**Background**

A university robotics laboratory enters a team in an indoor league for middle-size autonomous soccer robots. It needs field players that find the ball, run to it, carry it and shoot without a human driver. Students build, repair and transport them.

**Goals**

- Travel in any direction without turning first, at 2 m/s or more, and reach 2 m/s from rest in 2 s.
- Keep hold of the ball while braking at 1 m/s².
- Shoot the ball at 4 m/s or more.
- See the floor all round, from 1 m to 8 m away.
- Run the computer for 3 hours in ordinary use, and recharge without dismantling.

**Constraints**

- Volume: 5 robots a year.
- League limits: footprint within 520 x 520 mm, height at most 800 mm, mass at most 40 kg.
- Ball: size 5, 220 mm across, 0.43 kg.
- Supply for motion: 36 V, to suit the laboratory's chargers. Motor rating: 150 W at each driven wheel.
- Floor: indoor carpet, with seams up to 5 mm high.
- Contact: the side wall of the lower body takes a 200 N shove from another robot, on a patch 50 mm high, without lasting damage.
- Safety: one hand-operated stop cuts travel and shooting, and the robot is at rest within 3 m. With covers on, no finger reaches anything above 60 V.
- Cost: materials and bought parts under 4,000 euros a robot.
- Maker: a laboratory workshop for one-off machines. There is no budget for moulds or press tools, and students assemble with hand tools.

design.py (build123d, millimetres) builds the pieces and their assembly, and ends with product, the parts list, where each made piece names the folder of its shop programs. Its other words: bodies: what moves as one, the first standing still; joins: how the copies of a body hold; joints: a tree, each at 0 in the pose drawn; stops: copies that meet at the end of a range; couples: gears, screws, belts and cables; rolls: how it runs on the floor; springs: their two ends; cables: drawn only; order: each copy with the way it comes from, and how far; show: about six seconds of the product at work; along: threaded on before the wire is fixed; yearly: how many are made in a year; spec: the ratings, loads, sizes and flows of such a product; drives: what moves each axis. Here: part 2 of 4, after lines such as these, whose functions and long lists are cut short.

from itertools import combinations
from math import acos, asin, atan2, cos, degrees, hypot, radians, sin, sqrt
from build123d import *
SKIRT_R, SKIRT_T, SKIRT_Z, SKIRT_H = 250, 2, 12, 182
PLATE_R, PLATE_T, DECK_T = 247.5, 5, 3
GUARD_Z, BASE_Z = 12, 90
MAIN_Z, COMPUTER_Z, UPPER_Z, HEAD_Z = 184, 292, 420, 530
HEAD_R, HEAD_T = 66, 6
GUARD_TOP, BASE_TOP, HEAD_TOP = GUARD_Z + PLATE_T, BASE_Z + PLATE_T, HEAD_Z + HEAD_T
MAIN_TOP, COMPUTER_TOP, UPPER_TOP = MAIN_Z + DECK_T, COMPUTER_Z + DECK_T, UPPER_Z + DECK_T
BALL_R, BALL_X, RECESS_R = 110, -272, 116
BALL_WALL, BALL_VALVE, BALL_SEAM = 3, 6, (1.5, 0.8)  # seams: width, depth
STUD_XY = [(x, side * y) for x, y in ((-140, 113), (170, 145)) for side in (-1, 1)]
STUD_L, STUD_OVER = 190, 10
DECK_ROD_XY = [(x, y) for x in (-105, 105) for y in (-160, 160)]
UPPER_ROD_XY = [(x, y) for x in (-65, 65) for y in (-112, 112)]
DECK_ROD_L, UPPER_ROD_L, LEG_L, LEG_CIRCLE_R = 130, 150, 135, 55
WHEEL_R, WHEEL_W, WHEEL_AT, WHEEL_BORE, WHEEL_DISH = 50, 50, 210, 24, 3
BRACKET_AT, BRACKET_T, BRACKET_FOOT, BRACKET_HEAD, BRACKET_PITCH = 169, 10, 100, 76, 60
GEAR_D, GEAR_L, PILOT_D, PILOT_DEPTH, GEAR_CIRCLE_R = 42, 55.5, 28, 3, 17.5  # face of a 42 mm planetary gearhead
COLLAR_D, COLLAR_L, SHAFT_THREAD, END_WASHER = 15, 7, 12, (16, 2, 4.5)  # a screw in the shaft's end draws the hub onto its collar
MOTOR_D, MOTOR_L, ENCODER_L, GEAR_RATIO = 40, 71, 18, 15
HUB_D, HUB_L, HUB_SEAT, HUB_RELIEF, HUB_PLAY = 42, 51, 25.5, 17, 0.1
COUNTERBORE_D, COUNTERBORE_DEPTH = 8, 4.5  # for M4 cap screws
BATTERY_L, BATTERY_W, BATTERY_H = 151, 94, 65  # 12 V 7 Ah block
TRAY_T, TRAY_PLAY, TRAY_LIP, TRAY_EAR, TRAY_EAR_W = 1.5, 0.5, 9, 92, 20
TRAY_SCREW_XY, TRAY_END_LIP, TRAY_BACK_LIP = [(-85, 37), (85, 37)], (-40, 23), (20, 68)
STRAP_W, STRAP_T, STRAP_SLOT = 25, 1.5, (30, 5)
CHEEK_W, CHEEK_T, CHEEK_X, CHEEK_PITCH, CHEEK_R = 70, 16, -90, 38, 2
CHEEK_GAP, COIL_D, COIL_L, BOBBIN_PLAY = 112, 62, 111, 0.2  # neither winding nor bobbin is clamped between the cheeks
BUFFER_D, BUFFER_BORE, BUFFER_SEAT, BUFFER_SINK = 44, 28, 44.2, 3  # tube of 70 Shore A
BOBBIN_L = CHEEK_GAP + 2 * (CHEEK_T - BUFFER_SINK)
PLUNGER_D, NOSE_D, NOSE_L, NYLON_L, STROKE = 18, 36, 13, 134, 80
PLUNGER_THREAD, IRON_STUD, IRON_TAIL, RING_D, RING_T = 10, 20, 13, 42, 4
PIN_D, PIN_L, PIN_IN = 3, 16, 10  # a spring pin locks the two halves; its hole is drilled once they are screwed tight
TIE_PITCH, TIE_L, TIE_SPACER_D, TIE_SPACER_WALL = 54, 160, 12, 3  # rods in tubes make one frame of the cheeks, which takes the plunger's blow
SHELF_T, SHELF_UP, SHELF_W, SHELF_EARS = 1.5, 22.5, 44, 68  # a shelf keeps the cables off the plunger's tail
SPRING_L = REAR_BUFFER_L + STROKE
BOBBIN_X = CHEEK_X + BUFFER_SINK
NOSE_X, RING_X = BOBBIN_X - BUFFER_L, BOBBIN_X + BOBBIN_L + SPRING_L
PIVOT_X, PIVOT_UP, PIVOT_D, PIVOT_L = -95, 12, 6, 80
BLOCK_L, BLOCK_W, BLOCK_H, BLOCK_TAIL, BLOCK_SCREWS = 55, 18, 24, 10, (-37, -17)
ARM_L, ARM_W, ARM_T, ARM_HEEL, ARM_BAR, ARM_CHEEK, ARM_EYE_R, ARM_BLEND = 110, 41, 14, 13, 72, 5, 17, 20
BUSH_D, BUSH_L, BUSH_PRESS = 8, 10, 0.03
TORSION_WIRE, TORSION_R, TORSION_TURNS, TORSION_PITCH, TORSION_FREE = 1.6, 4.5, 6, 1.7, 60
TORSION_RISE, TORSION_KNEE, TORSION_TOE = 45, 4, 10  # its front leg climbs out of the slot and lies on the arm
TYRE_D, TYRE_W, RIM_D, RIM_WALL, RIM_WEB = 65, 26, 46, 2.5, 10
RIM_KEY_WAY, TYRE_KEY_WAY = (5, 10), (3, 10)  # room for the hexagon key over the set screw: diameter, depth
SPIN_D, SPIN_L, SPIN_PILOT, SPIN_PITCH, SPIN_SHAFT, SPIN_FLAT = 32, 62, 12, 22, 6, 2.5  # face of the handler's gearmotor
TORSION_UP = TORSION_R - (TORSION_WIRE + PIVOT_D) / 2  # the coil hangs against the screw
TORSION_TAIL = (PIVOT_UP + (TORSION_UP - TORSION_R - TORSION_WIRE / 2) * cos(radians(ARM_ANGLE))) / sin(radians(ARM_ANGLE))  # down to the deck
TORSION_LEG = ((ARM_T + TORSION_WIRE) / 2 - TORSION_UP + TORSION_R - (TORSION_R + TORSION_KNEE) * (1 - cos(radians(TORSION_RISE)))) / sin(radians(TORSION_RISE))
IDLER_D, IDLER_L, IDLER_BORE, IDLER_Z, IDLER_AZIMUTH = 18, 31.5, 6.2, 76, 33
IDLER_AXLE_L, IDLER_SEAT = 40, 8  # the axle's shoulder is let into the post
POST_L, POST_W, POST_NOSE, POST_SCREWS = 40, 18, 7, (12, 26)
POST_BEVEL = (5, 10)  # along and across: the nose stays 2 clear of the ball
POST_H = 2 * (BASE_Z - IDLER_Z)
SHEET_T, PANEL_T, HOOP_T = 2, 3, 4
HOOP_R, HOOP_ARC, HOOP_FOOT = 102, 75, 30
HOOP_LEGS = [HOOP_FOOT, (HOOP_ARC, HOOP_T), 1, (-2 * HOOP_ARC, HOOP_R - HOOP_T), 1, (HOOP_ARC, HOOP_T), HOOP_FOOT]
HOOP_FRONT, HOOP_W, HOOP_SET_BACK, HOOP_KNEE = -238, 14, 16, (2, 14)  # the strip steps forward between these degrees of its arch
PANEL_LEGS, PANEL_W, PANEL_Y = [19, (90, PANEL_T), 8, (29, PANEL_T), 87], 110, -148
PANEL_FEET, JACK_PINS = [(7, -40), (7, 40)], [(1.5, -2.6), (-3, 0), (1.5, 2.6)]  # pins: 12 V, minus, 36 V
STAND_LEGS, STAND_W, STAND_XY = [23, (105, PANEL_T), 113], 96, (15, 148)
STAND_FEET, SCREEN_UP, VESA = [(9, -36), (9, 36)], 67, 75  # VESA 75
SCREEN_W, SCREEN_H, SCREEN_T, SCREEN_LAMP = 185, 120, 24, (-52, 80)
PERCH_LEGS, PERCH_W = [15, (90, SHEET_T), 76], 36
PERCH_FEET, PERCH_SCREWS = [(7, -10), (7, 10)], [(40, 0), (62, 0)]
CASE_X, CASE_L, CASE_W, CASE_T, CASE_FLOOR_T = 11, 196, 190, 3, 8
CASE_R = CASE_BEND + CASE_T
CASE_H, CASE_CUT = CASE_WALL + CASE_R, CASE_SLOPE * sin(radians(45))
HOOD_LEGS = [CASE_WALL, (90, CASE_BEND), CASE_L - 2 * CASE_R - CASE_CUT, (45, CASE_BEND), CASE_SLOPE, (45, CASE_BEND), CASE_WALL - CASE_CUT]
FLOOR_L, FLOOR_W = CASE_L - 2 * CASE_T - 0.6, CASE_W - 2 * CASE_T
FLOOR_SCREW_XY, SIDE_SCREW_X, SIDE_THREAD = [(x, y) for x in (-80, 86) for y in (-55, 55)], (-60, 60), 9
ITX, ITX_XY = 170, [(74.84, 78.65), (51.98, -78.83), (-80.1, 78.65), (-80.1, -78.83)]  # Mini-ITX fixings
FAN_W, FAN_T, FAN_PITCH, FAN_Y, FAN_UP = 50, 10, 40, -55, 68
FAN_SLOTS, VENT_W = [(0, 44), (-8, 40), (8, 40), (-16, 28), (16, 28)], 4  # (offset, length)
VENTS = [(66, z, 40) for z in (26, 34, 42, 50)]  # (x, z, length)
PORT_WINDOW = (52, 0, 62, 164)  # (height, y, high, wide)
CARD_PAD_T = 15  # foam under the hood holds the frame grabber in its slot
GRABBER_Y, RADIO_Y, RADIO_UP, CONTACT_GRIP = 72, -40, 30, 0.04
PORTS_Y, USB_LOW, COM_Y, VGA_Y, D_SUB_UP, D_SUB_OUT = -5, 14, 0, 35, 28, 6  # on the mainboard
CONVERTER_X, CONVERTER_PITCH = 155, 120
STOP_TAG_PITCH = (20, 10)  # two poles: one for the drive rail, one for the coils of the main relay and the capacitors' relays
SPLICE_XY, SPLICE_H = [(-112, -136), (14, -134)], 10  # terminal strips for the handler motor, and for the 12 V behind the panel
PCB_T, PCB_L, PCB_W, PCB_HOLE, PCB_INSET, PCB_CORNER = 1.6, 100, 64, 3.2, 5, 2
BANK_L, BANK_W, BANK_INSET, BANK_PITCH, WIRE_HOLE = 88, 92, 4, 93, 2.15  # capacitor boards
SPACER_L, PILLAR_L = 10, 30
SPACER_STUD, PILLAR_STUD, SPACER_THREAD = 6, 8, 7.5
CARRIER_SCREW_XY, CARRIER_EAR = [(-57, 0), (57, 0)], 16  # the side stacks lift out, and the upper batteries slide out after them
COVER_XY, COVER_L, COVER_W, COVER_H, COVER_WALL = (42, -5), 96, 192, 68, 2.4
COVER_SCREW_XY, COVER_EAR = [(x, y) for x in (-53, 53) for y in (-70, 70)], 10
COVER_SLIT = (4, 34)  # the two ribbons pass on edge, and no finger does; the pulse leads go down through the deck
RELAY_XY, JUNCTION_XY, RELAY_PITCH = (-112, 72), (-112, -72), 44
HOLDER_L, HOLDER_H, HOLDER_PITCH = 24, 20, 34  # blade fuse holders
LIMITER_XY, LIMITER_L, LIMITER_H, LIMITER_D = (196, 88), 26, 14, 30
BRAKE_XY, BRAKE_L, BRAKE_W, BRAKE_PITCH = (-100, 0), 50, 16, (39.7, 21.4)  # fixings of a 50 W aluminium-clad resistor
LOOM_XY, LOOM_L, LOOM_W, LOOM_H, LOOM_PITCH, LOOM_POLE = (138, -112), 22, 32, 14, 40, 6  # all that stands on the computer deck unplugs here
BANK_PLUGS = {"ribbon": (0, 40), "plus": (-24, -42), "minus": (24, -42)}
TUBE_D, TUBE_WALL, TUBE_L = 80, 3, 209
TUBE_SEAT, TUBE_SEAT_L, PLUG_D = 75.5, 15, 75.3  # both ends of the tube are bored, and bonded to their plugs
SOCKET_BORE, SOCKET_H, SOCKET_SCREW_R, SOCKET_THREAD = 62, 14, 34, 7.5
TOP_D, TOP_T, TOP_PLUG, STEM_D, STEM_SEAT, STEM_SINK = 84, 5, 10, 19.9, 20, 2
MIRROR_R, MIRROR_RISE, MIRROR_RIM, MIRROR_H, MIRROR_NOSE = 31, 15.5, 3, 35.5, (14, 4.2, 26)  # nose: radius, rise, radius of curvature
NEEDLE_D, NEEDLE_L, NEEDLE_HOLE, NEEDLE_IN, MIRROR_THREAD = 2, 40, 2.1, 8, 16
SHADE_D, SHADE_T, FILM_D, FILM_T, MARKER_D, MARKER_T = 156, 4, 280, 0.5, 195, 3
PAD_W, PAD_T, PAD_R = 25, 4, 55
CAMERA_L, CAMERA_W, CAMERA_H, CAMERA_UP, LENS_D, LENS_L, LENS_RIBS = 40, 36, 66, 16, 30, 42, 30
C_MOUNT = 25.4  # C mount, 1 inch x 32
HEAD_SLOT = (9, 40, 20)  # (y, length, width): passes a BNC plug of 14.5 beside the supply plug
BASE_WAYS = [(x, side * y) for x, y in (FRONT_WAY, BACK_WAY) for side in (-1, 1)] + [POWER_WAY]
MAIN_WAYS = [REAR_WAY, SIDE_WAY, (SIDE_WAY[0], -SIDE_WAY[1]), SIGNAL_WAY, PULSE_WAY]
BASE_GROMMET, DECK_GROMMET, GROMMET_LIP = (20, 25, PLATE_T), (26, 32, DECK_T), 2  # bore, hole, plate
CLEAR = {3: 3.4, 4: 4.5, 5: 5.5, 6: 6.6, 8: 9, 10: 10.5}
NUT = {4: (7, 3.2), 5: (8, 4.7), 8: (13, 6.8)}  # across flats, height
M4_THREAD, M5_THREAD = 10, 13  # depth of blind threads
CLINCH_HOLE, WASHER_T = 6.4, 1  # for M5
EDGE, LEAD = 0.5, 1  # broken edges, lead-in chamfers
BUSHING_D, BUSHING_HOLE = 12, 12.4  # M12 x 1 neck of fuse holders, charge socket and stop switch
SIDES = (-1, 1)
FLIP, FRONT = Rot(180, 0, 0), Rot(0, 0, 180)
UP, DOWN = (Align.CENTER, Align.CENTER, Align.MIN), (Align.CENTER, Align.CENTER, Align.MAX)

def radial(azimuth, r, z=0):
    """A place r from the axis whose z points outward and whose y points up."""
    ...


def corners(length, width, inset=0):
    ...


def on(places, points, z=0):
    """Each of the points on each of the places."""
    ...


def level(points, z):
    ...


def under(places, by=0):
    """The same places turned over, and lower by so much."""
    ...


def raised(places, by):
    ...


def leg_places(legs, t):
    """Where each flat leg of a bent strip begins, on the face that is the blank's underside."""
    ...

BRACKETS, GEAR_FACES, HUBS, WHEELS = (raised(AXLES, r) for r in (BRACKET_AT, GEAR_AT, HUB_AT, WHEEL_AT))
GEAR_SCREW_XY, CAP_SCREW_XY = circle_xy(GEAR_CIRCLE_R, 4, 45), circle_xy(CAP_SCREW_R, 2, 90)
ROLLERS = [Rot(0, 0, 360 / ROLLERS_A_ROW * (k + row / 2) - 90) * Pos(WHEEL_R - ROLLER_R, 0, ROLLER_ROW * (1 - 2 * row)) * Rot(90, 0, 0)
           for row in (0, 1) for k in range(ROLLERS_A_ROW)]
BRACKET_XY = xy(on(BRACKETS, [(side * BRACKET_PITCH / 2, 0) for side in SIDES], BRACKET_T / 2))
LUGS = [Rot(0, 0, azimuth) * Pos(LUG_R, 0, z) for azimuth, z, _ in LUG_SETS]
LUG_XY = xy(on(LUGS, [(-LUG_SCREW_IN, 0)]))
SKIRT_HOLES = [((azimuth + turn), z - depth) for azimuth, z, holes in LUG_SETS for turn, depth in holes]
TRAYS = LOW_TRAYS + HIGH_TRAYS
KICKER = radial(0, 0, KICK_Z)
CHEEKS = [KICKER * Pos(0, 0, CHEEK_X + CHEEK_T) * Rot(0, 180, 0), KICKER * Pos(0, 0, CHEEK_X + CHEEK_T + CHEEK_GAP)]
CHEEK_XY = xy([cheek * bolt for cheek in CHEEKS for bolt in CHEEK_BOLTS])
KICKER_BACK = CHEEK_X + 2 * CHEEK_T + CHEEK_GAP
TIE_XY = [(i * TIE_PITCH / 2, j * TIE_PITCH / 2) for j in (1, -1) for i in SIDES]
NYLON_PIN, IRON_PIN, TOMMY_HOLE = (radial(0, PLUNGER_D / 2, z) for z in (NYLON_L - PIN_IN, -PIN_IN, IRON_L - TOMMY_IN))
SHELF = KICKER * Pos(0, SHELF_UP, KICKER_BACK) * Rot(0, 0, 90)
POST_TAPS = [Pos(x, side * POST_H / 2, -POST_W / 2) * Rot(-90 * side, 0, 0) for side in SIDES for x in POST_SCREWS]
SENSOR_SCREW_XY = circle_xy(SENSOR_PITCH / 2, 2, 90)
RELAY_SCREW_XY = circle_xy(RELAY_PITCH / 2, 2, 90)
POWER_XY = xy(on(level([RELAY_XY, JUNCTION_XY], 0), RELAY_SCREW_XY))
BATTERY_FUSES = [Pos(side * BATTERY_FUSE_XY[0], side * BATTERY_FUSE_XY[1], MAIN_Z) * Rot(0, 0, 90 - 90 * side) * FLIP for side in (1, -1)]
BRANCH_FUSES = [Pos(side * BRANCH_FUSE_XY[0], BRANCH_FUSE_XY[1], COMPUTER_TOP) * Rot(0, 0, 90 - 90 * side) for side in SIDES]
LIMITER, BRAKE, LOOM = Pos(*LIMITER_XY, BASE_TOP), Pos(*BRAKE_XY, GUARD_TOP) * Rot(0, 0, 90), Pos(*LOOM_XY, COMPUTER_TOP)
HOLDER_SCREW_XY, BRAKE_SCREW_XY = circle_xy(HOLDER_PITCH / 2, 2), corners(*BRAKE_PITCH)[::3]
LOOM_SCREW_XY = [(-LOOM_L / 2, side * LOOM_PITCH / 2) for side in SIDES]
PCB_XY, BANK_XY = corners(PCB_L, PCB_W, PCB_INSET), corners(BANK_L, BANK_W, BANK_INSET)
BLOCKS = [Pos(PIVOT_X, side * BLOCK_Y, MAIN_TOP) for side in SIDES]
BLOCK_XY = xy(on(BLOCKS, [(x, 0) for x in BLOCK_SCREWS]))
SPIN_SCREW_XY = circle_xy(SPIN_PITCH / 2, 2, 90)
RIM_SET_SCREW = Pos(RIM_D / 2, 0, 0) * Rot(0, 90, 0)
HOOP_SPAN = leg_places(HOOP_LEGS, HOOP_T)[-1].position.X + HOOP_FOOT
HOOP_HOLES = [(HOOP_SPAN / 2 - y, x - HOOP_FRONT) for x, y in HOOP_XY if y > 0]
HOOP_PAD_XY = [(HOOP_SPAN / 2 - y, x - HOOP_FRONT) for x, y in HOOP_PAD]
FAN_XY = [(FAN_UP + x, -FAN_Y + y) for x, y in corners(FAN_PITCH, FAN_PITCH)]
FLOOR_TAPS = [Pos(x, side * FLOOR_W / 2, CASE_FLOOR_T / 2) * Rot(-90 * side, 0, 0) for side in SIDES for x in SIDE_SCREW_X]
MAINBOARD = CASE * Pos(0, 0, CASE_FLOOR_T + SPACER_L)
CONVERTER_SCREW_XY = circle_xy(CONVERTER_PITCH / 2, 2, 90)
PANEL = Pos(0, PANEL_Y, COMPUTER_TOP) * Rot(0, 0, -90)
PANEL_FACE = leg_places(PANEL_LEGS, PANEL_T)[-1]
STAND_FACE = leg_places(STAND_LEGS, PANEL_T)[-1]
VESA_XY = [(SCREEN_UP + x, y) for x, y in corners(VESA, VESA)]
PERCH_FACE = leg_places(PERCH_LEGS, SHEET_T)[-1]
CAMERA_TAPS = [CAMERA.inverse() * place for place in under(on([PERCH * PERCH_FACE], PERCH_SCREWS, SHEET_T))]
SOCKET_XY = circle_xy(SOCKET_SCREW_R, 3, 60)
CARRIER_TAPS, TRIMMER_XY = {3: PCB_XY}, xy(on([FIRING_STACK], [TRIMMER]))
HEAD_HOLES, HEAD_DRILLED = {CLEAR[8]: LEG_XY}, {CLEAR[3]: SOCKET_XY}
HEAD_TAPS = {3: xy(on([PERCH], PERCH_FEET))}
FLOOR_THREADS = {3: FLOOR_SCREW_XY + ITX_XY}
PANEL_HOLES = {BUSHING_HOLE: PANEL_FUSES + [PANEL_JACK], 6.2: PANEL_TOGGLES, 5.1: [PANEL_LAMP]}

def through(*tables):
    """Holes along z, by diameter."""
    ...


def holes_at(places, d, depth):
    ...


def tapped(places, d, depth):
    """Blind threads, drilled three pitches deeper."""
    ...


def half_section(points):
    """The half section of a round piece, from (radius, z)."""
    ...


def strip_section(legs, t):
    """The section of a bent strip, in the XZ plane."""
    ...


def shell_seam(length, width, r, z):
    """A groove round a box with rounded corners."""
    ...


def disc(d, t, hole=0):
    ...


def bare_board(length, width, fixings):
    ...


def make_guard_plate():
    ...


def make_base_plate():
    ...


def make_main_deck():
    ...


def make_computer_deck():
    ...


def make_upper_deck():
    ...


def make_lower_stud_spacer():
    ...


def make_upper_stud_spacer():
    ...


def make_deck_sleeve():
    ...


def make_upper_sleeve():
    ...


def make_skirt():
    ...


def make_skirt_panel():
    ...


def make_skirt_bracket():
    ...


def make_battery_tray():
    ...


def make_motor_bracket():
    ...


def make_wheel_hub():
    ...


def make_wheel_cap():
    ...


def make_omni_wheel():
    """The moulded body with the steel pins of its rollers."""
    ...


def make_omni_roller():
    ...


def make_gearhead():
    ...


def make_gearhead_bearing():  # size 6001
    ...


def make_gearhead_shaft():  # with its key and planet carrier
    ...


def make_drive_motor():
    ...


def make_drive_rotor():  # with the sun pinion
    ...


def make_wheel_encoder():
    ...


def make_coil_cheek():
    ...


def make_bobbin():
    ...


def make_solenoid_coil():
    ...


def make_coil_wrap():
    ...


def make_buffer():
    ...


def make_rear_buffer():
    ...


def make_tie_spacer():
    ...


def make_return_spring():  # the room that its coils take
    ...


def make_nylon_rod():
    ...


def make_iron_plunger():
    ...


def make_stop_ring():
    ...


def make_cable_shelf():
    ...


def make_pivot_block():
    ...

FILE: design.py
def torsion_path():
    """From the tip on the deck, round the pivot, to the toe on the arm."""
    height = TORSION_PITCH * (TORSION_TURNS + TORSION_RISE / 360)
    coil = Pos(0, TORSION_UP, -height / 2) * Rot(0, 0, -90) * Edge.make_helix(TORSION_PITCH, height, TORSION_R)
    start, end, climb = coil @ 0, coil @ 1, Vector(1, 0).rotate(Axis.Z, TORSION_RISE)
    leg = Edge.make_line(end, end + climb * TORSION_LEG)
    knee = JernArc(leg @ 1, climb, TORSION_KNEE, -TORSION_RISE, mode=Mode.PRIVATE).edge()
    return [Edge.make_line(start - Vector(TORSION_TAIL, 0), start), coil, leg, knee, Edge.make_line(knee @ 1, knee @ 1 + Vector(TORSION_TOE, 0))]


def make_arm_spring():
    path = torsion_path()
    with BuildPart() as part:
        with BuildSketch(Plane(path[0] @ 0, z_dir=path[0] % 0)):
            Circle(TORSION_WIRE / 2)
        sweep(path=Wire(path), is_frenet=True)
    return part.part


def make_pivot_bush():
    r = (BUSH_D + BUSH_PRESS) / 2
    with BuildPart() as part:
        revolve(half_section([(3.03, 1), (6, 1), (6, 0), (r, 0), (r, 1.5 - BUSH_L), (3.6, 1 - BUSH_L), (3.03, 1 - BUSH_L)]), Axis.Z)
    return part.part


def make_handler_rim():
    half = [(SPIN_SHAFT / 2, RIM_WEB / 2), (RIM_D / 2 - RIM_WALL, RIM_WEB / 2), (RIM_D / 2 - RIM_WALL, TYRE_W / 2), (RIM_D / 2 - EDGE, TYRE_W / 2),
          (RIM_D / 2, TYRE_W / 2 - EDGE)]
    with BuildPart() as part:
        revolve(half_section(half + [(r, -z) for r, z in reversed(half)]), Axis.Z)
        holes_at([RIM_SET_SCREW], 4, RIM_D / 2)
        holes_at([RIM_SET_SCREW], *RIM_KEY_WAY)
    return part.part


def make_handler_tyre():
    with BuildPart() as part:
        Cylinder(TYRE_D / 2, TYRE_W)
        fillet(part.edges().filter_by(GeomType.CIRCLE), 4)
        Hole(RIM_D / 2)
        with Locations((0, 0, -6), (0, 0, 6)):
            Torus(TYRE_D / 2, 0.8, mode=Mode.SUBTRACT)
        holes_at([RIM_SET_SCREW * Pos(0, 0, (TYRE_D - RIM_D) / 2)], *TYRE_KEY_WAY)  # punched after gluing
    return part.part


def make_handler_motor():
    with BuildPart() as part:
        revolve(half_section([(3.03, 3), (SPIN_PILOT / 2 - 0.03, 3), (SPIN_PILOT / 2 - 0.03, 0), (SPIN_D / 2, 0), (SPIN_D / 2, -24), (SPIN_D / 2 - 1, -24),
                              (SPIN_D / 2 - 1, 4 - SPIN_L), (SPIN_D / 2 - 2, 3 - SPIN_L), (5, 3 - SPIN_L), (5, -SPIN_L), (0, -SPIN_L), (0, -16), (3.03, -16)]),
                                    Axis.Z)
        holes_at(level(SPIN_SCREW_XY, 0), 3, 7)
        with Locations(*[(0, y, 1 - SPIN_L) for y in (-10, 10)]):
            Box(2.8, 0.6, 6)
    return part.part


def make_handler_shaft():
    with BuildPart() as part:
        with Locations((0, 0, -15.9)):
            Cylinder(SPIN_SHAFT / 2 - 0.01, 15.9 + (ARM_W + RIM_WEB) / 2, align=UP)
        with Locations((SPIN_FLAT, 0, 12)):
            Box(2, SPIN_SHAFT, 20, align=(Align.MIN, Align.CENTER, Align.MIN), mode=Mode.SUBTRACT)
    return part.part


def hoop_foot():
    """The outline of one foot, from the bend outward and back."""
    return [(HOOP_FOOT, HOOP_SET_BACK), *HOOP_PAD_XY, (HOOP_PAD_XY[-1][0], HOOP_SET_BACK + HOOP_W), (HOOP_FOOT, HOOP_SET_BACK + HOOP_W)]


def make_guard_hoop():
    half = lambda turn: [*HOOP_LEGS[:3], (-turn, HOOP_R - HOOP_T)]
    knee, step = leg_places([*half(sum(HOOP_KNEE) / 2), 0], HOOP_T)[-1], HOOP_R * sin(radians(HOOP_KNEE[1] - HOOP_KNEE[0]) / 2)
    edge = [(-HOOP_R, HOOP_SET_BACK), (-step, HOOP_SET_BACK), (step, 0), (2 * HOOP_R, 0)]
    with BuildPart() as part:
        extrude(Pos(HOOP_FOOT, 0, 0) * strip_section(half(HOOP_ARC)[1:], HOOP_T), HOOP_SET_BACK + HOOP_W, dir=(0, 1, 0))
        with BuildSketch(Plane(knee)):
            Polygon(*edge, *[(x, y + HOOP_W) for x, y in reversed(edge)], align=None)
        extrude(amount=HOOP_R, both=True, mode=Mode.INTERSECT)
        with BuildSketch():
            Polygon(*reversed(hoop_foot()), align=None)
        extrude(amount=HOOP_T, dir=(0, 0, 1))
        through({CLEAR[5]: HOOP_HOLES})
        mirror(about=Plane.YZ.offset(HOOP_SPAN / 2))
    return part.part


def make_roller_post():
    """Tapped in both long sides, so that it serves left and right."""
    with BuildPart() as part:
        with Locations((-POST_NOSE, 0, 0)):
            Box(POST_L, POST_H, POST_W, align=(Align.MIN, Align.CENTER, Align.MAX))
        with BuildSketch():
            Polygon((-POST_NOSE, POST_H / 2), (-POST_NOSE, POST_H / 2 - POST_BEVEL[1]), (POST_BEVEL[0] - POST_NOSE, POST_H / 2), align=None)
            mirror(about=Plane.XZ)
        extrude(amount=POST_W, dir=(0, 0, -1), mode=Mode.SUBTRACT)
        CounterBoreHole(5 / 2, PIVOT_D / 2, IDLER_SEAT)
        tapped(POST_TAPS, 4, M4_THREAD)
    return part.part


def make_front_roller():
    with BuildPart() as part:
        Cylinder(IDLER_D / 2, IDLER_L)
        chamfer(part.edges().filter_by(GeomType.CIRCLE), LEAD)
        Hole(IDLER_BORE / 2)
    return part.part


def make_ball_detector():
    with BuildPart() as part:
        Box(18, 44, 40, align=UP)
        chamfer(part.edges().filter_by(Axis.Z), 1.5)
        with Locations(*[Pos(-9, y, 24) * Rot(0, -90, 0) for y in (-9, 9)]):
            Cylinder(6, 1.5, align=UP)
        holes_at(level(SENSOR_SCREW_XY, 0), 4, 9)
    return part.part


def make_ball():
    """Twelve panels of five sides lie on the corners of an icosahedron, and twenty of six on its faces."""
    poles = [Vector(0, 0, side) for side in SIDES] + [Vector(2, 0, (-1) ** k).rotate(Axis.Z, 36 * k).normalized() for k in range(10)]
    near = lambda a, b: 0 < a.dot(b) < 0.9
    joints = [(2 * a + b).normalized() * BALL_R for a in poles for b in poles if near(a, b)]
    middles = poles + [(a + b + c).normalized() for a, b, c in combinations(poles, 3) if near(a, b) and near(b, c) and near(c, a)]
    with BuildPart() as part:
        for middle in middles:
            ring = [joint for joint in joints if joint.get_angle(middle) < 30]
            centre = middle * middle.dot(ring[0])
            with BuildSketch(Plane(centre, x_dir=ring[0] - centre, z_dir=middle).offset(-BALL_SEAM[0])):
                RegularPolygon((ring[0] - centre).length - BALL_SEAM[0] / 2, len(ring))
        extrude(amount=BALL_R / 8)
        Sphere(BALL_R, mode=Mode.INTERSECT)
        Sphere(BALL_R - BALL_SEAM[1])
        Sphere(BALL_R - BALL_WALL, mode=Mode.SUBTRACT)
        holes_at([Plane(poles[9] * BALL_R, z_dir=poles[9]).location], BALL_VALVE, BALL_WALL / 2)
    return part.part


# ---------------------------------------------------------------- computer, panel and screen
def make_case_floor():
    with BuildPart() as part:
        Box(FLOOR_L, FLOOR_W, CASE_FLOOR_T, align=UP)
        through(FLOOR_THREADS)
        tapped(FLOOR_TAPS, 3, SIDE_THREAD)
    return part.part


def hood_openings():
    """The fan's slots and screw holes in the front wall, and the window for the ports in the rear one, each in its wall's own plane."""
    with BuildSketch() as front:
        for offset, length in FAN_SLOTS:
            with Locations((FAN_UP + offset, -FAN_Y)):
                SlotOverall(length, VENT_W, rotation=90)
        with Locations(*FAN_XY):
            Circle(CLEAR[3] / 2)
    with BuildSketch() as rear:
        with Locations((HOOD_LEGS[-1] - PORT_WINDOW[0] + 4, PORT_WINDOW[1])):
            RectangleRounded(*PORT_WINDOW[2:], 4)
    return front.sketch, rear.sketch


def make_case_hood():
    walls = leg_places(HOOD_LEGS, CASE_T)
    with BuildPart() as part:
        extrude(strip_section(HOOD_LEGS, CASE_T), FLOOR_W / 2, both=True)
        for wall, openings in zip((walls[0], walls[-1]), hood_openings()):
            extrude(wall * openings, CASE_T, both=True, mode=Mode.SUBTRACT)
    return part.part


def make_case_side():
    cut = CASE_CUT + CASE_R * (2 - sqrt(2))
    with BuildPart() as part:
        with BuildSketch() as outline:
            Polygon((-CASE_L / 2, 0), (CASE_L / 2, 0), (CASE_L / 2, CASE_H - cut), (CASE_L / 2 - cut, CASE_H), (-CASE_L / 2, CASE_H), align=None)
            fillet(outline.vertices().filter_by(lambda v: v.Y > 1), CASE_R)
            for x, z, length in VENTS:
                with Locations((x, z)):
                    SlotOverall(length, VENT_W, mode=Mode.SUBTRACT)
        extrude(amount=CASE_T)
        through({CLEAR[3]: [(x, CASE_FLOOR_T / 2) for x in SIDE_SCREW_X]})
    return part.part


def make_mainboard():
    with BuildPart() as part:
        Box(ITX, ITX, PCB_T, align=UP)
        through({4: ITX_XY})
        with Locations((-2, GRABBER_Y - 3, PCB_T)):
            Box(85, 9, 15, align=UP)
        with Locations((-2, GRABBER_Y - 3, PCB_T + 7)):
            Box(80, PCB_T - CONTACT_GRIP, 8, align=UP, mode=Mode.SUBTRACT)  # PCI slot
        with Locations((-5, -68, PCB_T)):
            Box(134, 5, 34, align=UP)  # memory module
        with Locations((-66, 0, PCB_T)):
            Box(10, 52, 14, align=UP)  # supply socket and flash module
    return part.part


def make_processor_cooler():
    with BuildPart() as part:
        Box(56, 56, 28, align=UP)
        with Locations((0, 0, 4)):
            with GridLocations(0, 6, 1, 9):
                Box(56, 4, 24, align=UP, mode=Mode.SUBTRACT)
    return part.part


def make_port_block():
    with BuildPart() as part:
        Box(20, 120, 36, align=(Align.MAX, Align.CENTER, Align.MIN))
        with Locations(*[(0, RADIO_Y - PORTS_Y, z - PCB_T) for z in (USB_LOW, RADIO_UP)]):
            Box(20, 12, 4.5 - CONTACT_GRIP, mode=Mode.SUBTRACT)  # USB type A
        with BuildSketch(Plane.YZ):
            with Locations(*[(y - PORTS_Y, D_SUB_UP - PCB_T) for y in (COM_Y, VGA_Y)]):  # D-sub shells of size E with their jack posts: RS-232 and VGA
                Trapezoid(17, 8.3, 80, rotation=180)
                with GridLocations(25, 0, 2, 1):
                    RegularPolygon(2.7, 6)
        extrude(amount=D_SUB_OUT)
    return part.part


def make_frame_grabber():
    with BuildPart() as part:
        Box(80, PCB_T, 9, align=UP)
        with Locations((-45, 0, 9)):
            Box(128, PCB_T, 62, align=(Align.MIN, Align.CENTER, Align.MIN))
        with Locations((5, -PCB_T / 2, 40)):
            Box(24, 3, 24, align=(Align.CENTER, Align.MAX, Align.CENTER))
        with Locations(*[Pos(83, -4, z) * Rot(0, 90, 0) for z in (28, 44)]):
            Cylinder(4.2, 20)
    return part.part


def make_card_pad():
    with BuildPart() as part:
        Box(PAD_W, PAD_W, CARD_PAD_T, align=DOWN)
    return part.part


def make_radio():
    with BuildPart() as part:
        Box(56, 22, 9, align=(Align.MIN, Align.CENTER, Align.CENTER))
        fillet(part.edges().filter_by(Axis.X), 3)
        Box(24, 12, 4.5, align=(Align.MAX, Align.CENTER, Align.CENTER))
    return part.part


def make_fan():  # frame and impeller as one
    with BuildPart() as part:
        with BuildSketch():
            RectangleRounded(FAN_W, FAN_W, 4)
            Circle(FAN_W / 2 - 1.5, mode=Mode.SUBTRACT)
            Circle(12)
            with PolarLocations(18, 7):
                Rectangle(14, 4, rotation=20)
        extrude(amount=FAN_T)
        through({3: corners(FAN_PITCH, FAN_PITCH)})
    return part.part


def make_converter():
    with BuildPart() as part:
        Box(56, CONVERTER_PITCH - 12, 28, align=UP)
        fillet(part.edges().filter_by(Axis.Y).group_by(Axis.Z)[-1], 4)
        Box(30, CONVERTER_PITCH + 12, 2, align=UP)
        through({CLEAR[3]: CONVERTER_SCREW_XY})
    return part.part


def make_control_panel():
    with BuildPart() as part:
        extrude(strip_section(PANEL_LEGS, PANEL_T), PANEL_W / 2, both=True)
        holes_at(level(PANEL_FEET, 0), CLEAR[4], PANEL_T)
        for d, points in PANEL_HOLES.items():
            holes_at(on([PANEL_FACE], points), d, PANEL_T)
    return part.part


def make_screen_stand():
    with BuildPart() as part:
        extrude(strip_section(STAND_LEGS, PANEL_T), STAND_W / 2, both=True)
        holes_at(level(STAND_FEET, 0) + on([STAND_FACE], VESA_XY), CLEAR[4], PANEL_T)
    return part.part


def make_touch_screen():
    with BuildPart() as part:
        with BuildSketch():
            RectangleRounded(SCREEN_H, SCREEN_W, 6)
        extrude(amount=SCREEN_T)
        fillet(part.edges().group_by(Axis.Z)[-1], 2)
        shell_seam(SCREEN_H, SCREEN_W, 6, 2 * SCREEN_T / 3)
        with Locations((*SCREEN_LAMP, SCREEN_T)):
            Cylinder(1.5, 1)
        with Locations((4, 0, SCREEN_T)):
            Box(87, 155, 3, align=DOWN, mode=Mode.SUBTRACT)
        holes_at(level(corners(VESA, VESA), 0), 4, 8)
    return part.part


def make_screen_glass():
    with BuildPart() as part:
        Box(87, 155, 1.5, align=UP)
    return part.part


def make_fuse_holder():
    with BuildPart() as part:
        revolve(half_section([(0, 9), (6, 9), (6.5, 8.5), (6.5, 2.5), (7.5, 2.5), (7.5, 0), (BUSHING_D / 2, 0), (BUSHING_D / 2, -12), (5, -12), (5, -34),
              (0, -34)]), Axis.Z)
        with Locations((0, 0, 9)):
            Box(1.2, 9, 2, mode=Mode.SUBTRACT)
        with Locations((0, -3, -34), (0, 3, -34)):
            Box(4.8, 0.8, 6, align=DOWN)
    return part.part


def make_toggle_switch():  # body and lever as one
    with BuildPart() as part:
        Cylinder(3, 8, align=UP)
        Box(13, 8, 10, align=DOWN)
        with Locations((0, 0, -10)):
            Box(10, 0.8, 5, align=DOWN)
        with Locations(Pos(0, 0, 7) * Rot(0, -6, 0)):
            Cone(1.3, 1.6, 11, align=UP)
    return part.part


def make_charge_socket():
    with BuildPart() as part:
        revolve(half_section([(0, 1), (4.5, 1), (4.5, 2), (7.5, 2), (7.5, 0), (BUSHING_D / 2, 0), (BUSHING_D / 2, -11), (0, -11)]), Axis.Z)
        holes_at(level(JACK_PINS, 1), 1.2, 7)
        with Locations(*level(JACK_PINS, -11)):
            Cylinder(1, 4, align=DOWN)
    return part.part


def make_lamp():
    with BuildPart() as part:
        Cylinder(2.5, 8.6, align=UP)
        fillet(part.edges().sort_by(Axis.Z)[-1], 2.4)
        Cylinder(2.9, 1, align=UP)
        Box(3, 0.5, 4, align=DOWN)
    return part.part


def make_stop_switch():
    with BuildPart() as part:
        Box(28, 16, 18, align=DOWN)
        Cylinder(BUSHING_D / 2, 12, align=UP)
        with Locations(*level(corners(*STOP_TAG_PITCH), -18)):
            Box(6.3, 0.8, 7, align=DOWN)
    return part.part


def make_stop_lever():
    with BuildPart() as part:
        Cone(4, 5, 30, align=UP)
        fillet(part.edges().sort_by(Axis.Z)[-1], 3.5)
    return part.part


# ---------------------------------------------------------------- supply and boards
def make_battery():
    with BuildPart() as part:
        Box(BATTERY_L, BATTERY_W, BATTERY_H, align=UP)
        chamfer(part.edges(), 1.5)
        with Locations(*[(BATTERY_L / 2 - 14, BATTERY_W / 2, z) for z in (12, BATTERY_H - 12)]):
            Box(0.8, 6, 4.8, align=(Align.CENTER, Align.MIN, Align.CENTER))
    return part.part


def make_battery_strap():  # drawn without its overlap
    height = PLATE_T + TRAY_T + BATTERY_H
    with BuildPart() as part:
        with BuildSketch(Plane.YZ):
            with Locations((0, height / 2 - PLATE_T)):
                RectangleRounded(BATTERY_W + 2 * STRAP_T, height + 2 * STRAP_T, STRAP_T)
                Rectangle(BATTERY_W, height, mode=Mode.SUBTRACT)
        extrude(amount=STRAP_W / 2, both=True)
    return part.part


def make_main_relay():
    with BuildPart() as part:
        Box(30, 30, 32, align=UP)
        Box(14, RELAY_PITCH + 10, SHEET_T, align=UP)
        with Locations(*[(x, y, 32) for x, y in corners(16, 16) + [(0, 0)]]):
            Box(6.3, 0.8, 8, align=UP)
        through({CLEAR[4]: RELAY_SCREW_XY})
    return part.part


def make_junction_block():
    with BuildPart() as part:
        Box(28, 32, 22, align=UP)
        Box(14, RELAY_PITCH + 10, SHEET_T, align=UP)
        with Locations(*[(x, y, 22) for x in (-7, 7) for y in (-10, 0, 10)]):
            Cylinder(3.5, 3, align=UP)
        through({CLEAR[4]: RELAY_SCREW_XY})
    return part.part


def make_blade_fuse():  # in its holder, cap on
    with BuildPart() as part:
        Box(HOLDER_L, 14, HOLDER_H, align=UP)
        chamfer(part.edges().group_by(Axis.Z)[-1], 1.5)
        with BuildSketch():
            SlotCenterToCenter(HOLDER_PITCH, 10)
        extrude(amount=DECK_T)
        through({CLEAR[3]: HOLDER_SCREW_XY})
    return part.part

def make_inrush_limiter():  # a thermistor standing on its leads in a ceramic terminal block
    with BuildPart() as part:
        Box(20, LIMITER_L, LIMITER_H, align=UP)
        Box(14, RELAY_PITCH + 10, SHEET_T, align=UP)
        with Locations((0, -4, LIMITER_H), (0, 4, LIMITER_H)):
            Cylinder(0.7, LIMITER_D / 2, align=UP)
        with Locations(Pos(0, 0, LIMITER_H + 10 + LIMITER_D / 2) * Rot(0, 90, 0)):
            Cylinder(LIMITER_D / 2, 6)
        through({CLEAR[4]: RELAY_SCREW_XY})
    return part.part


def make_brake_resistor():
    with BuildPart() as part:
        Box(BRAKE_L, BRAKE_W, BRAKE_W, align=UP)
        chamfer(part.edges().filter_by(Axis.X).group_by(Axis.Z)[-1], 3)
        with Locations(*BRAKE_SCREW_XY):
            Box(10, 8, DECK_T, align=UP)
        with Locations(Pos(0, 0, BRAKE_W / 2) * Rot(0, 90, 0)):
            Cylinder(1.2, BRAKE_L + 20)
        through({CLEAR[3]: BRAKE_SCREW_XY})
    return part.part


def make_loom_socket():
    with BuildPart() as part:
        Box(LOOM_L, LOOM_W, LOOM_H, align=(Align.MAX, Align.CENTER, Align.MIN))
        with Locations((0, 0, LOOM_H / 2)):
            Box(LOOM_L, LOOM_W - 4, LOOM_H - 4, mode=Mode.SUBTRACT)
        with Locations((-LOOM_L / 2, 0, 0)):
            with GridLocations(0, LOOM_PITCH, 1, 2):
                Box(10, LOOM_PITCH - LOOM_W, DECK_T, align=UP)
        through({CLEAR[3]: LOOM_SCREW_XY})
    return part.part


def make_loom_plug():
    with BuildPart() as part:
        with Locations((0, 0, LOOM_H / 2)):
            Box(LOOM_L, LOOM_W, LOOM_H - 2, align=(Align.MIN, Align.CENTER, Align.CENTER))
            Box(LOOM_L - 1, LOOM_W - 4, LOOM_H - 4)
    return part.part


def make_terminal_strip():
    with BuildPart() as part:
        Box(16, 16, SPLICE_H, align=UP)
        Box(16, 6.4, 2 * SPLICE_H, align=UP, mode=Mode.SUBTRACT)
        Box(16, 6.4, DECK_T, align=UP)
        Hole(CLEAR[3] / 2)
    return part.part


def make_capacitor_cover():
    with BuildPart() as part:
        with BuildSketch():
            RectangleRounded(COVER_L, COVER_W, 3)
        extrude(amount=COVER_H)
        chamfer(part.edges().group_by(Axis.Z)[-1], 1)
        Box(COVER_L - 2 * COVER_WALL, COVER_W - 2 * COVER_WALL, COVER_H - COVER_WALL, align=UP, mode=Mode.SUBTRACT)
        for x, y in COVER_SCREW_XY:
            with Locations((x - (0.5 if x > 0 else -0.5), y)):
                Box(COVER_EAR + 1, COVER_EAR, DECK_T, align=UP)
        through({CLEAR[3]: COVER_SCREW_XY})
        with Locations((0, COVER_W / 2, 0)):
            Box(COVER_SLIT[0], 4 * COVER_WALL, COVER_SLIT[1], align=UP, mode=Mode.SUBTRACT)
    return part.part


def make_board_carrier():
    with BuildPart() as part:
        with BuildSketch():
            RectangleRounded(PCB_L, PCB_W, PCB_CORNER)
            SlotCenterPoint((0, 0), CARRIER_SCREW_XY[1], CARRIER_EAR)
        extrude(amount=DECK_T)
        through({CLEAR[4]: CARRIER_SCREW_XY}, CARRIER_TAPS)
    return part.part


def make_motor_power_board():
    return bare_board(PCB_L, PCB_W, PCB_XY)


def make_motor_control_board():
    return bare_board(PCB_L, PCB_W, PCB_XY)


def make_discharge_board():
    return bare_board(PCB_L, PCB_W, PCB_XY)


def make_handler_board():
    return bare_board(PCB_L, PCB_W, PCB_XY)


def make_kicker_control_board():
    return bare_board(PCB_L, PCB_W, PCB_XY)


def make_acquisition_board():
    return bare_board(PCB_L, PCB_W, PCB_XY)


def make_capacitor_board():
    with BuildPart() as part:
        add(bare_board(BANK_L, BANK_W, BANK_XY))
        through({WIRE_HOLE: [BANK_PLUGS["plus"], BANK_PLUGS["minus"]]})
    return part.part


# ---------------------------------------------------------------- vision head
def make_camera_plate():
    with BuildPart() as part:
        with BuildSketch():
            Circle(HEAD_R)
            with Locations((0, HEAD_SLOT[0])):
                SlotOverall(*HEAD_SLOT[1:], mode=Mode.SUBTRACT)
        extrude(amount=HEAD_T)
        through(HEAD_HOLES, HEAD_DRILLED, HEAD_TAPS)
    return part.part


def make_tube_socket():
    with BuildPart() as part:
        revolve(half_section([(SOCKET_BORE / 2, 0), (PLUG_D / 2, 0), (PLUG_D / 2, SOCKET_H - LEAD), (PLUG_D / 2 - LEAD, SOCKET_H),
              (SOCKET_BORE / 2, SOCKET_H)]), Axis.Z)
        tapped(under(level(SOCKET_XY, 0)), 3, SOCKET_THREAD)
    return part.part


def make_clear_tube():
    with BuildPart() as part:
        Cylinder(TUBE_D / 2, TUBE_L, align=UP)
        Hole(TUBE_D / 2 - TUBE_WALL)
        holes_at([FLIP, Pos(0, 0, TUBE_L)], TUBE_SEAT, TUBE_SEAT_L)
    return part.part


def make_tube_cap():
    with BuildPart() as part:
        revolve(half_section([(0, -TOP_PLUG), (PLUG_D / 2 - LEAD, -TOP_PLUG), (PLUG_D / 2, LEAD - TOP_PLUG), (PLUG_D / 2, 0), (TOP_D / 2 - EDGE, 0),
              (TOP_D / 2, EDGE), (TOP_D / 2, TOP_T - EDGE), (TOP_D / 2 - EDGE, TOP_T), (0, TOP_T)]), Axis.Z)
        Hole(CLEAR[6] / 2)
        holes_at([Pos(0, 0, -TOP_PLUG)], STEM_SEAT, STEM_SINK)
    return part.part


def make_mirror():
    """On a stem: a rounded nose shows the floor out to 4 m, and runs into a cone that shows it from there to the horizon."""
    with BuildPart() as part:
        with BuildSketch(Plane.XZ):
            with BuildLine():
                Polyline(MIRROR_NOSE[:2], (MIRROR_R, MIRROR_RISE), (MIRROR_R, MIRROR_RISE + MIRROR_RIM), (STEM_D / 2, MIRROR_RISE + MIRROR_RIM),
                         (STEM_D / 2, MIRROR_H - EDGE), (STEM_D / 2 - EDGE, MIRROR_H), (0, MIRROR_H), (0, 0), (NEEDLE_D, 0))
                RadiusArc(MIRROR_NOSE[:2], (NEEDLE_D, 0), MIRROR_NOSE[2])
            make_face()
        revolve(axis=Axis.Z)
        tapped([Pos(0, 0, MIRROR_H)], 6, MIRROR_THREAD)
        holes_at([FLIP], NEEDLE_HOLE, NEEDLE_IN)
    return part.part


def make_shade_disc():
    return disc(SHADE_D, SHADE_T, CLEAR[6])


def make_shade_film():
    return disc(FILM_D, FILM_T)


def make_marker_disc():
    return disc(MARKER_D, MARKER_T)


def make_marker_pad():
    with BuildPart() as part:
        Box(PAD_W, PAD_W, PAD_T, align=UP)
    return part.part


def make_camera_bracket():
    with BuildPart() as part:
        extrude(strip_section(PERCH_LEGS, SHEET_T), PERCH_W / 2, both=True)
        holes_at(level(PERCH_FEET, 0) + on([PERCH_FACE], PERCH_SCREWS), CLEAR[3], SHEET_T)
    return part.part


def make_camera():
    with BuildPart() as part:
        Box(CAMERA_L, CAMERA_W, CAMERA_H, align=UP)
        fillet(part.edges().filter_by(Axis.Z), 2)
        shell_seam(CAMERA_L, CAMERA_W, 2, CAMERA_H - 8)
        holes_at([Pos(0, 0, CAMERA_H)], C_MOUNT, 6)
        holes_at(CAMERA_TAPS, 3, 6)
        with Locations((-8, HEAD_SLOT[0], 0), (8, HEAD_SLOT[0], 0)):
            Cylinder(4.8, 12, align=DOWN)  # video and supply sockets
    return part.part


def make_lens():
    r = LENS_D / 2
    with BuildPart() as part:
        revolve(half_section([(0, -4), (C_MOUNT / 2, -4), (C_MOUNT / 2, 0), (r - 1, 0), (r - 1, 5), (r, 5), (r, 11), (r + 1, 11), (r + 1, 20), (r - 0.5, 20),
              (r - 0.5, 28),
                              (r, 28), (r, LENS_L), (r - 2, LENS_L), (r - 5, LENS_L - 4), (0, LENS_L - 3)]), Axis.Z)
        with Locations((0, 0, 12)):
            with PolarLocations(r + 1, LENS_RIBS):  # the grip of the focus ring
                Box(1, 1.2, 7, align=UP, mode=Mode.SUBTRACT)
    return part.part


# ---------------------------------------------------------------- standard parts
def hex_socket(across, top, depth):
    with BuildSketch(Plane.XY.offset(top)) as socket:
        RegularPolygon(across / 2, 6, major_radius=False)
    extrude(socket.sketch, -depth, mode=Mode.SUBTRACT)


def shank(d, length):
    """A screw's shank, from its tip to under its head."""
    return [(0, -length), (0.38 * d, -length), (d / 2, 0.12 * d - length), (d / 2, 0)]


def cap_screw(d, length):
    head, key = {3: (5.5, 2.5), 4: (7, 3), 5: (8.5, 4)}[d]
    with BuildPart() as part:
        revolve(half_section(shank(d, length) + [(head / 2, 0), (head / 2, 0.9 * d), (head / 2 - 0.1 * d, d), (0, d)]), Axis.Z)
        hex_socket(key, d, 0.55 * d)
    return part.part


def button_screw(d, length):
    head, key = {3: (5.7, 2), 4: (7.6, 2.5), 5: (9.5, 3), 6: (10.5, 4)}[d]
    with BuildPart() as part:
        with BuildSketch(Plane.XZ):
            with BuildLine():
                Polyline((0.65 * key, 0.55 * d), (0, 0.55 * d), *shank(d, length), (head / 2, 0), (head / 2, 0.08 * d))
                RadiusArc((0.65 * key, 0.55 * d), (head / 2, 0.08 * d), 0.6 * head)
            make_face()
        revolve(axis=Axis.Z)
        hex_socket(key, 0.55 * d, 0.33 * d)
    return part.part


def sunk_screw(d, length):
    """ISO 10642; the origin is the top of its head."""
    with BuildPart() as part:
        revolve(half_section(shank(d, length)[:-1] + [(d / 2, -0.62 * d), (1.12 * d, 0), (0, 0)]), Axis.Z)
        hex_socket(0.625 * d, 0, 0.45 * d)
    return part.part


def set_screw(d, length):
    with BuildPart() as part:
        revolve(half_section(shank(d, length) + [(0, 0)]), Axis.Z)
        hex_socket(d / 2, 0, 0.6 * d)
    return part.part


def shoulder_screw(length):
    """ISO 7379, shoulder 6, thread M5."""
    with BuildPart() as part:
        revolve(half_section([(r, z - length) for r, z in shank(5, 9.5)] + [(2.99, -length), (2.99, 0), (5, 0), (5, 4), (4.5, 4.5), (0, 4.5)]), Axis.Z)
        hex_socket(3, 4.5, 2.5)
    return part.part


def hex_nut(d, across, height):
    corner, bevel = across / sqrt(3), 0.1 * d
    with BuildPart() as part:
        with BuildSketch():
            RegularPolygon(across / 2, 6, major_radius=False)
        extrude(amount=height)
        revolve(half_section([(d / 2, 0), (across / 2 - 0.05, 0), (corner + 0.05, bevel), (corner + 0.05, height - bevel), (across / 2 - 0.05, height),
              (d / 2, height)]),
                Axis.Z, mode=Mode.INTERSECT)
    return part.part


def lock_nut(d, height):
    """With a collar for its nylon insert."""
    across, steel = NUT[d]
    with BuildPart() as part:
        add(hex_nut(d, across, steel))
        revolve(half_section([(d / 2, steel), (0.47 * across, steel), (0.47 * across, height - 0.5), (0.4 * across, height), (d / 2, height)]), Axis.Z)
    return part.part


def clinch_nut():
    with BuildPart() as part:
        revolve(half_section([(2.5, -0.9), (CLINCH_HOLE / 2, -0.9), (CLINCH_HOLE / 2, 0), (4.35, 0), (4.35, 2), (2.5, 2)]), Axis.Z)
    return part.part


def dome_nut():
    with BuildPart() as part:
        with BuildSketch():
            RegularPolygon(8, 6, major_radius=False)
        extrude(amount=8)
        Cylinder(7.6, 20, align=UP)
        fillet(part.edges().sort_by(Axis.Z)[-1], 7.3)
        holes_at([Location()], PLUNGER_THREAD, 12)
    return part.part


def spacer(length, stud):
    """A hexagon spacer with an M3 stud below and an M3 hole above."""
    with BuildPart() as part:
        with BuildSketch():
            RegularPolygon(2.75, 6, major_radius=False)
        extrude(amount=length)
        Cylinder(1.5, stud, align=DOWN)
        holes_at([Pos(0, 0, length)], 3, SPACER_THREAD)
    return part.part


def grommet(bore, hole, t):
    rim = hole / 2 + GROMMET_LIP
    with BuildPart() as part:
        revolve(half_section([(bore / 2, -GROMMET_LIP), (rim, -GROMMET_LIP), (rim, 0), (hole / 2, 0), (hole / 2, t), (rim, t), (rim, t + GROMMET_LIP),
                              (bore / 2, t + GROMMET_LIP)]), Axis.Z)
        fillet([edge for edge in part.edges().filter_by(GeomType.CIRCLE) if abs(edge.center().Z - t / 2) > t / 2 + 1], 1)
    return part.part


def plain_rod(d, length, align):
    with BuildPart() as part:
        Cylinder(d / 2, length, align=align)
        chamfer(part.edges().filter_by(GeomType.CIRCLE), 0.08 * d)
    return part.part


def nut_pairs(points, z, t, d):
    """The nuts under a plate, then those on top of it."""
    return level(points, z - NUT[d][1]) + level(points, z + t)


def rod_tops(points, low, high, length):
    """Where studding of that length has its top, if it stands out equally beyond two faces."""
    return level(points, (low + high + length) / 2)


def panel_places(points):
    return under(on([PANEL * PANEL_FACE], points))


if __name__ == "__main__":
    nut4, nut8, lock_nut4, lock_nut5 = hex_nut(4, *NUT[4]), hex_nut(8, *NUT[8]), lock_nut(4, 5), lock_nut(5, 6.2)
    thin_nut6, thin_nut8, thin_nut12 = hex_nut(6, 10, 3.2), hex_nut(8, 13, 4), hex_nut(BUSHING_D, 18, 6)
    m3x6, m3x8, m3x10, m3x12 = (button_screw(3, length) for length in (6, 8, 10, 12))
    m4x6, m4x8, m4x10, m4x12 = (button_screw(4, length) for length in (6, 8, 10, 12))
    m5x12, m5x16, stud, tie_rod = button_screw(5, 12), button_screw(5, 16), plain_rod(8, STUD_L, DOWN), plain_rod(5, TIE_L, DOWN)
    base_grommet, deck_grommet, carrier = grommet(*BASE_GROMMET), grommet(*DECK_GROMMET), make_board_carrier()
    gear_screw, end_screw, wheel_screw, block_screw, cheek_screw = sunk_screw(4, 12), cap_screw(4, 12), cap_screw(4, 55), cap_screw(4, 30), cap_screw(5, 80)
    end_washer, washer5, cheek_nut, blade_fuse, strip = disc(*END_WASHER), disc(10, WASHER_T, 5.3), clinch_nut(), make_blade_fuse(), make_terminal_strip()
    short_spacer, long_spacer, idler_axle = spacer(SPACER_L, SPACER_STUD), spacer(PILLAR_L, PILLAR_STUD), shoulder_screw(IDLER_AXLE_L)
    deck_rod, upper_rod, mast_leg = (plain_rod(8, length, DOWN) for length in (DECK_ROD_L, UPPER_ROD_L, LEG_L))
    deck_sleeve, upper_sleeve, skirt_bracket = make_deck_sleeve(), make_upper_sleeve(), make_skirt_bracket()
    low_spacer, high_spacer, tie_spacer = make_lower_stud_spacer(), make_upper_stud_spacer(), make_tie_spacer()
    bracket, hub, wheel_cap, wheel, roller = make_motor_bracket(), make_wheel_hub(), make_wheel_cap(), make_omni_wheel(), make_omni_roller()
    gearhead, bearing, gear_shaft = make_gearhead(), make_gearhead_bearing(), make_gearhead_shaft()
    motor, rotor, encoder = make_drive_motor(), make_drive_rotor(), make_wheel_encoder()
    tray, battery, strap, cheek = make_battery_tray(), make_battery(), make_battery_strap(), make_coil_cheek()
    block, bush, post, idler, detector = make_pivot_block(), make_pivot_bush(), make_roller_post(), make_front_roller(), make_ball_detector()
    power_board, control_board, capacitor_board = make_motor_power_board(), make_motor_control_board(), make_capacitor_board()
    case_side, fuse_holder, toggle, pad = make_case_side(), make_fuse_holder(), make_toggle_switch(), make_marker_pad()
    motors = raised(GEAR_FACES, -GEAR_L)
    ports = MAINBOARD * Pos(ITX / 2, PORTS_Y, PCB_T)

    assembly = Compound(children=[
        # Frame
        Pos(0, 0, GUARD_Z) * make_guard_plate(),  # Guard plate-1
        Pos(0, 0, BASE_Z) * make_base_plate(),  # Base plate-1
        Pos(0, 0, MAIN_Z) * make_main_deck(),  # Main deck-1
        Pos(0, 0, COMPUTER_Z) * make_computer_deck(),  # Computer deck-1
        Pos(0, 0, UPPER_Z) * make_upper_deck(),  # Upper deck-1
        *[p * stud for p in level(STUD_XY, MAIN_TOP + STUD_OVER)],  # Frame stud
        *[p * thin_nut8 for p in level(STUD_XY, GUARD_Z - 4)],  # Floor nut
        *[p * low_spacer for p in level(STUD_XY, GUARD_TOP)],  # Lower stud spacer
        *[p * high_spacer for p in level(STUD_XY, BASE_TOP)],  # Upper stud spacer
        *[p * nut8 for p in level(STUD_XY, MAIN_TOP)],  # Stud nut
        *[p * deck_rod for p in rod_tops(DECK_ROD_XY, MAIN_Z, COMPUTER_TOP, DECK_ROD_L)],  # Deck rod
        *[p * deck_sleeve for p in level(DECK_ROD_XY, MAIN_TOP + NUT[8][1])],  # Deck sleeve
        *[p * nut8 for p in nut_pairs(DECK_ROD_XY, MAIN_Z, DECK_T, 8) + nut_pairs(DECK_ROD_XY, COMPUTER_Z, DECK_T, 8)],  # Deck nut
        *[p * upper_rod for p in rod_tops(UPPER_ROD_XY, COMPUTER_Z, UPPER_TOP, UPPER_ROD_L)],  # Upper rod
        *[p * upper_sleeve for p in level(UPPER_ROD_XY, COMPUTER_TOP + NUT[8][1])],  # Upper sleeve
        *[p * nut8 for p in nut_pairs(UPPER_ROD_XY, COMPUTER_Z, DECK_T, 8) + nut_pairs(UPPER_ROD_XY, UPPER_Z, DECK_T, 8)],  # Upper nut
        *[p * base_grommet for p in level(BASE_WAYS, BASE_Z)],  # Base grommet
        *[p * deck_grommet for p in level(MAIN_WAYS, MAIN_Z)],  # Deck grommet
        Pos(0, 0, SKIRT_Z) * make_skirt(),  # Skirt-1
        Pos(0, 0, SKIRT_Z) * make_skirt_panel(),  # Skirt panel-1
        *[p * skirt_bracket for p in LUGS],  # Skirt bracket
        *[p * m5x16 for p in level(LUG_XY[:2], BASE_TOP)],  # Front bracket screw
        *[p * m5x12 for p in level(LUG_XY[4:], MAIN_TOP)],  # Rear bracket screw
        *[radial(azimuth, SKIRT_R, z) * m4x10 for azimuth, z in SKIRT_HOLES],  # Skirt screw
        # Wheel drives
        *[p * bracket for p in BRACKETS],  # Motor bracket
        *[p * m5x16 for p in under(level(BRACKET_XY, GUARD_Z)) + level(BRACKET_XY, BASE_TOP)],  # Motor bracket screw
        *[p * gearhead for p in GEAR_FACES],  # Gearhead
        *[p * Pos(0, 0, z) * bearing for p in GEAR_FACES for z in (-10, -19)],  # Gearhead bearing
        *[p * gear_shaft for p in GEAR_FACES],  # Gearhead shaft
        *[p * motor for p in motors],  # Drive motor
        *[p * rotor for p in motors],  # Drive rotor
        *[p * encoder for p in raised(motors, -MOTOR_L)],  # Wheel encoder
        *[p * gear_screw for p in on(BRACKETS, GEAR_SCREW_XY, BRACKET_T)],  # Gearhead screw
        *[p * hub for p in HUBS],  # Wheel hub
        *[p * end_washer for p in raised(HUBS, HUB_SEAT)],  # Hub washer
        *[p * end_screw for p in raised(HUBS, HUB_SEAT + END_WASHER[1])],  # Hub screw
        *[p * wheel for p in WHEELS],  # Omni wheel
        *[p * q * roller for p in WHEELS for q in ROLLERS],  # Omni roller
        *[p * wheel_cap for p in raised(WHEELS, WHEEL_W / 2 - WHEEL_DISH)],  # Wheel cap
        *[p * wheel_screw for p in on(WHEELS, CAP_SCREW_XY, WHEEL_W / 2 - WHEEL_DISH + DECK_T)],  # Wheel screw
        # Supply
        *[p * tray for p in TRAYS],  # Battery tray
        *[p * m4x6 for p in on(TRAYS, TRAY_SCREW_XY, TRAY_T)],  # Tray screw
        *[p * battery for p in raised(TRAYS, TRAY_T)],  # Battery
        *[p * strap for p in TRAYS],  # Battery strap
        Pos(*RELAY_XY, BASE_TOP) * make_main_relay(),  # Main relay-1
        Pos(*JUNCTION_XY, BASE_TOP) * make_junction_block(),  # Junction block-1
        LIMITER * make_inrush_limiter(),  # Inrush limiter-1
        *[p * m4x6 for p in level(POWER_XY, BASE_TOP + SHEET_T) + on([LIMITER], RELAY_SCREW_XY, SHEET_T)],  # Relay screw
        BRAKE * make_brake_resistor(),  # Brake resistor-1
        *[p * m3x8 for p in on([BRAKE], BRAKE_SCREW_XY, DECK_T)],  # Resistor screw
        BATTERY_FUSES[0] * blade_fuse,  # Drive battery fuse-1
        BATTERY_FUSES[1] * blade_fuse,  # Computer battery fuse-1
        BRANCH_FUSES[0] * blade_fuse,  # Charge fuse-1
        BRANCH_FUSES[1] * blade_fuse,  # Relay fuse-1
        *[p * m3x6 for p in on(BATTERY_FUSES + BRANCH_FUSES, HOLDER_SCREW_XY, DECK_T)],  # Fuse screw
        LOOM * make_loom_socket(),  # Loom socket-1
        LOOM * make_loom_plug(),  # Loom plug-1
        *[p * m3x6 for p in on([LOOM], LOOM_SCREW_XY, DECK_T)],  # Loom screw
        # Kicker
        *[p * cheek for p in CHEEKS],  # Coil cheek
        *[p * washer5 for p in level(CHEEK_XY, BASE_TOP + CHEEK_W)],  # Cheek washer
        *[p * cheek_screw for p in level(CHEEK_XY, BASE_TOP + CHEEK_W + WASHER_T)],  # Cheek screw
        *[p * cheek_nut for p in under(level(CHEEK_XY, BASE_Z))],  # Cheek nut
        KICKER * Pos(0, 0, BOBBIN_X) * make_bobbin(),  # Bobbin-1
        KICKER * Pos(0, 0, BOBBIN_X + (BOBBIN_L - COIL_L) / 2) * make_solenoid_coil(),  # Solenoid coil-1
        KICKER * Pos(0, 0, BOBBIN_X + (BOBBIN_L - COIL_L) / 2) * make_coil_wrap(),  # Coil wrap-1
        *[p * tie_rod for p in on([KICKER], TIE_XY, (CHEEK_X + KICKER_BACK + SHELF_T + TIE_L) / 2)],  # Tie rod
        *[p * tie_spacer for p in on([KICKER], TIE_XY, CHEEK_X + CHEEK_T)],  # Tie spacer
        SHELF * make_cable_shelf(),  # Cable shelf-1
        *[p * lock_nut5 for p in under(on([KICKER], TIE_XY, CHEEK_X)) + on([KICKER], TIE_XY[:2], KICKER_BACK + SHELF_T) + on([KICKER], TIE_XY[2:], KICKER_BACK)],  # Tie nut
        CHEEKS[0] * Pos(0, 0, CHEEK_T - BUFFER_SINK) * make_buffer(),  # Buffer-1
        CHEEKS[1] * Pos(0, 0, CHEEK_T - BUFFER_SINK) * make_rear_buffer(),  # Rear buffer-1
        KICKER * Pos(0, 0, NOSE_X) * make_nylon_rod(),  # Nylon rod-1
        KICKER * Pos(0, 0, NOSE_X + NYLON_L) * make_iron_plunger(),  # Iron plunger-1
        KICKER * Pos(0, 0, NOSE_X) * NYLON_PIN * Pos(0, 0, -(PLUNGER_D + PIN_L) / 2) * disc(PIN_D + 0.04, PIN_L, 0.6 * PIN_D),  # Plunger pin-1
        KICKER * Pos(0, 0, RING_X - SPRING_L) * make_return_spring(),  # Return spring-1
        KICKER * Pos(0, 0, RING_X) * make_stop_ring(),  # Stop ring-1
        KICKER * Pos(0, 0, RING_X + RING_T) * dome_nut(),  # Plunger nut-1
        # Ball handler
        *[p * block for p in BLOCKS],  # Pivot block
        *[p * block_screw for p in level(BLOCK_XY, MAIN_TOP + BLOCK_H - COUNTERBORE_DEPTH)],  # Block screw
        *[p * lock_nut4 for p in under(level(BLOCK_XY, MAIN_Z))],  # Block nut
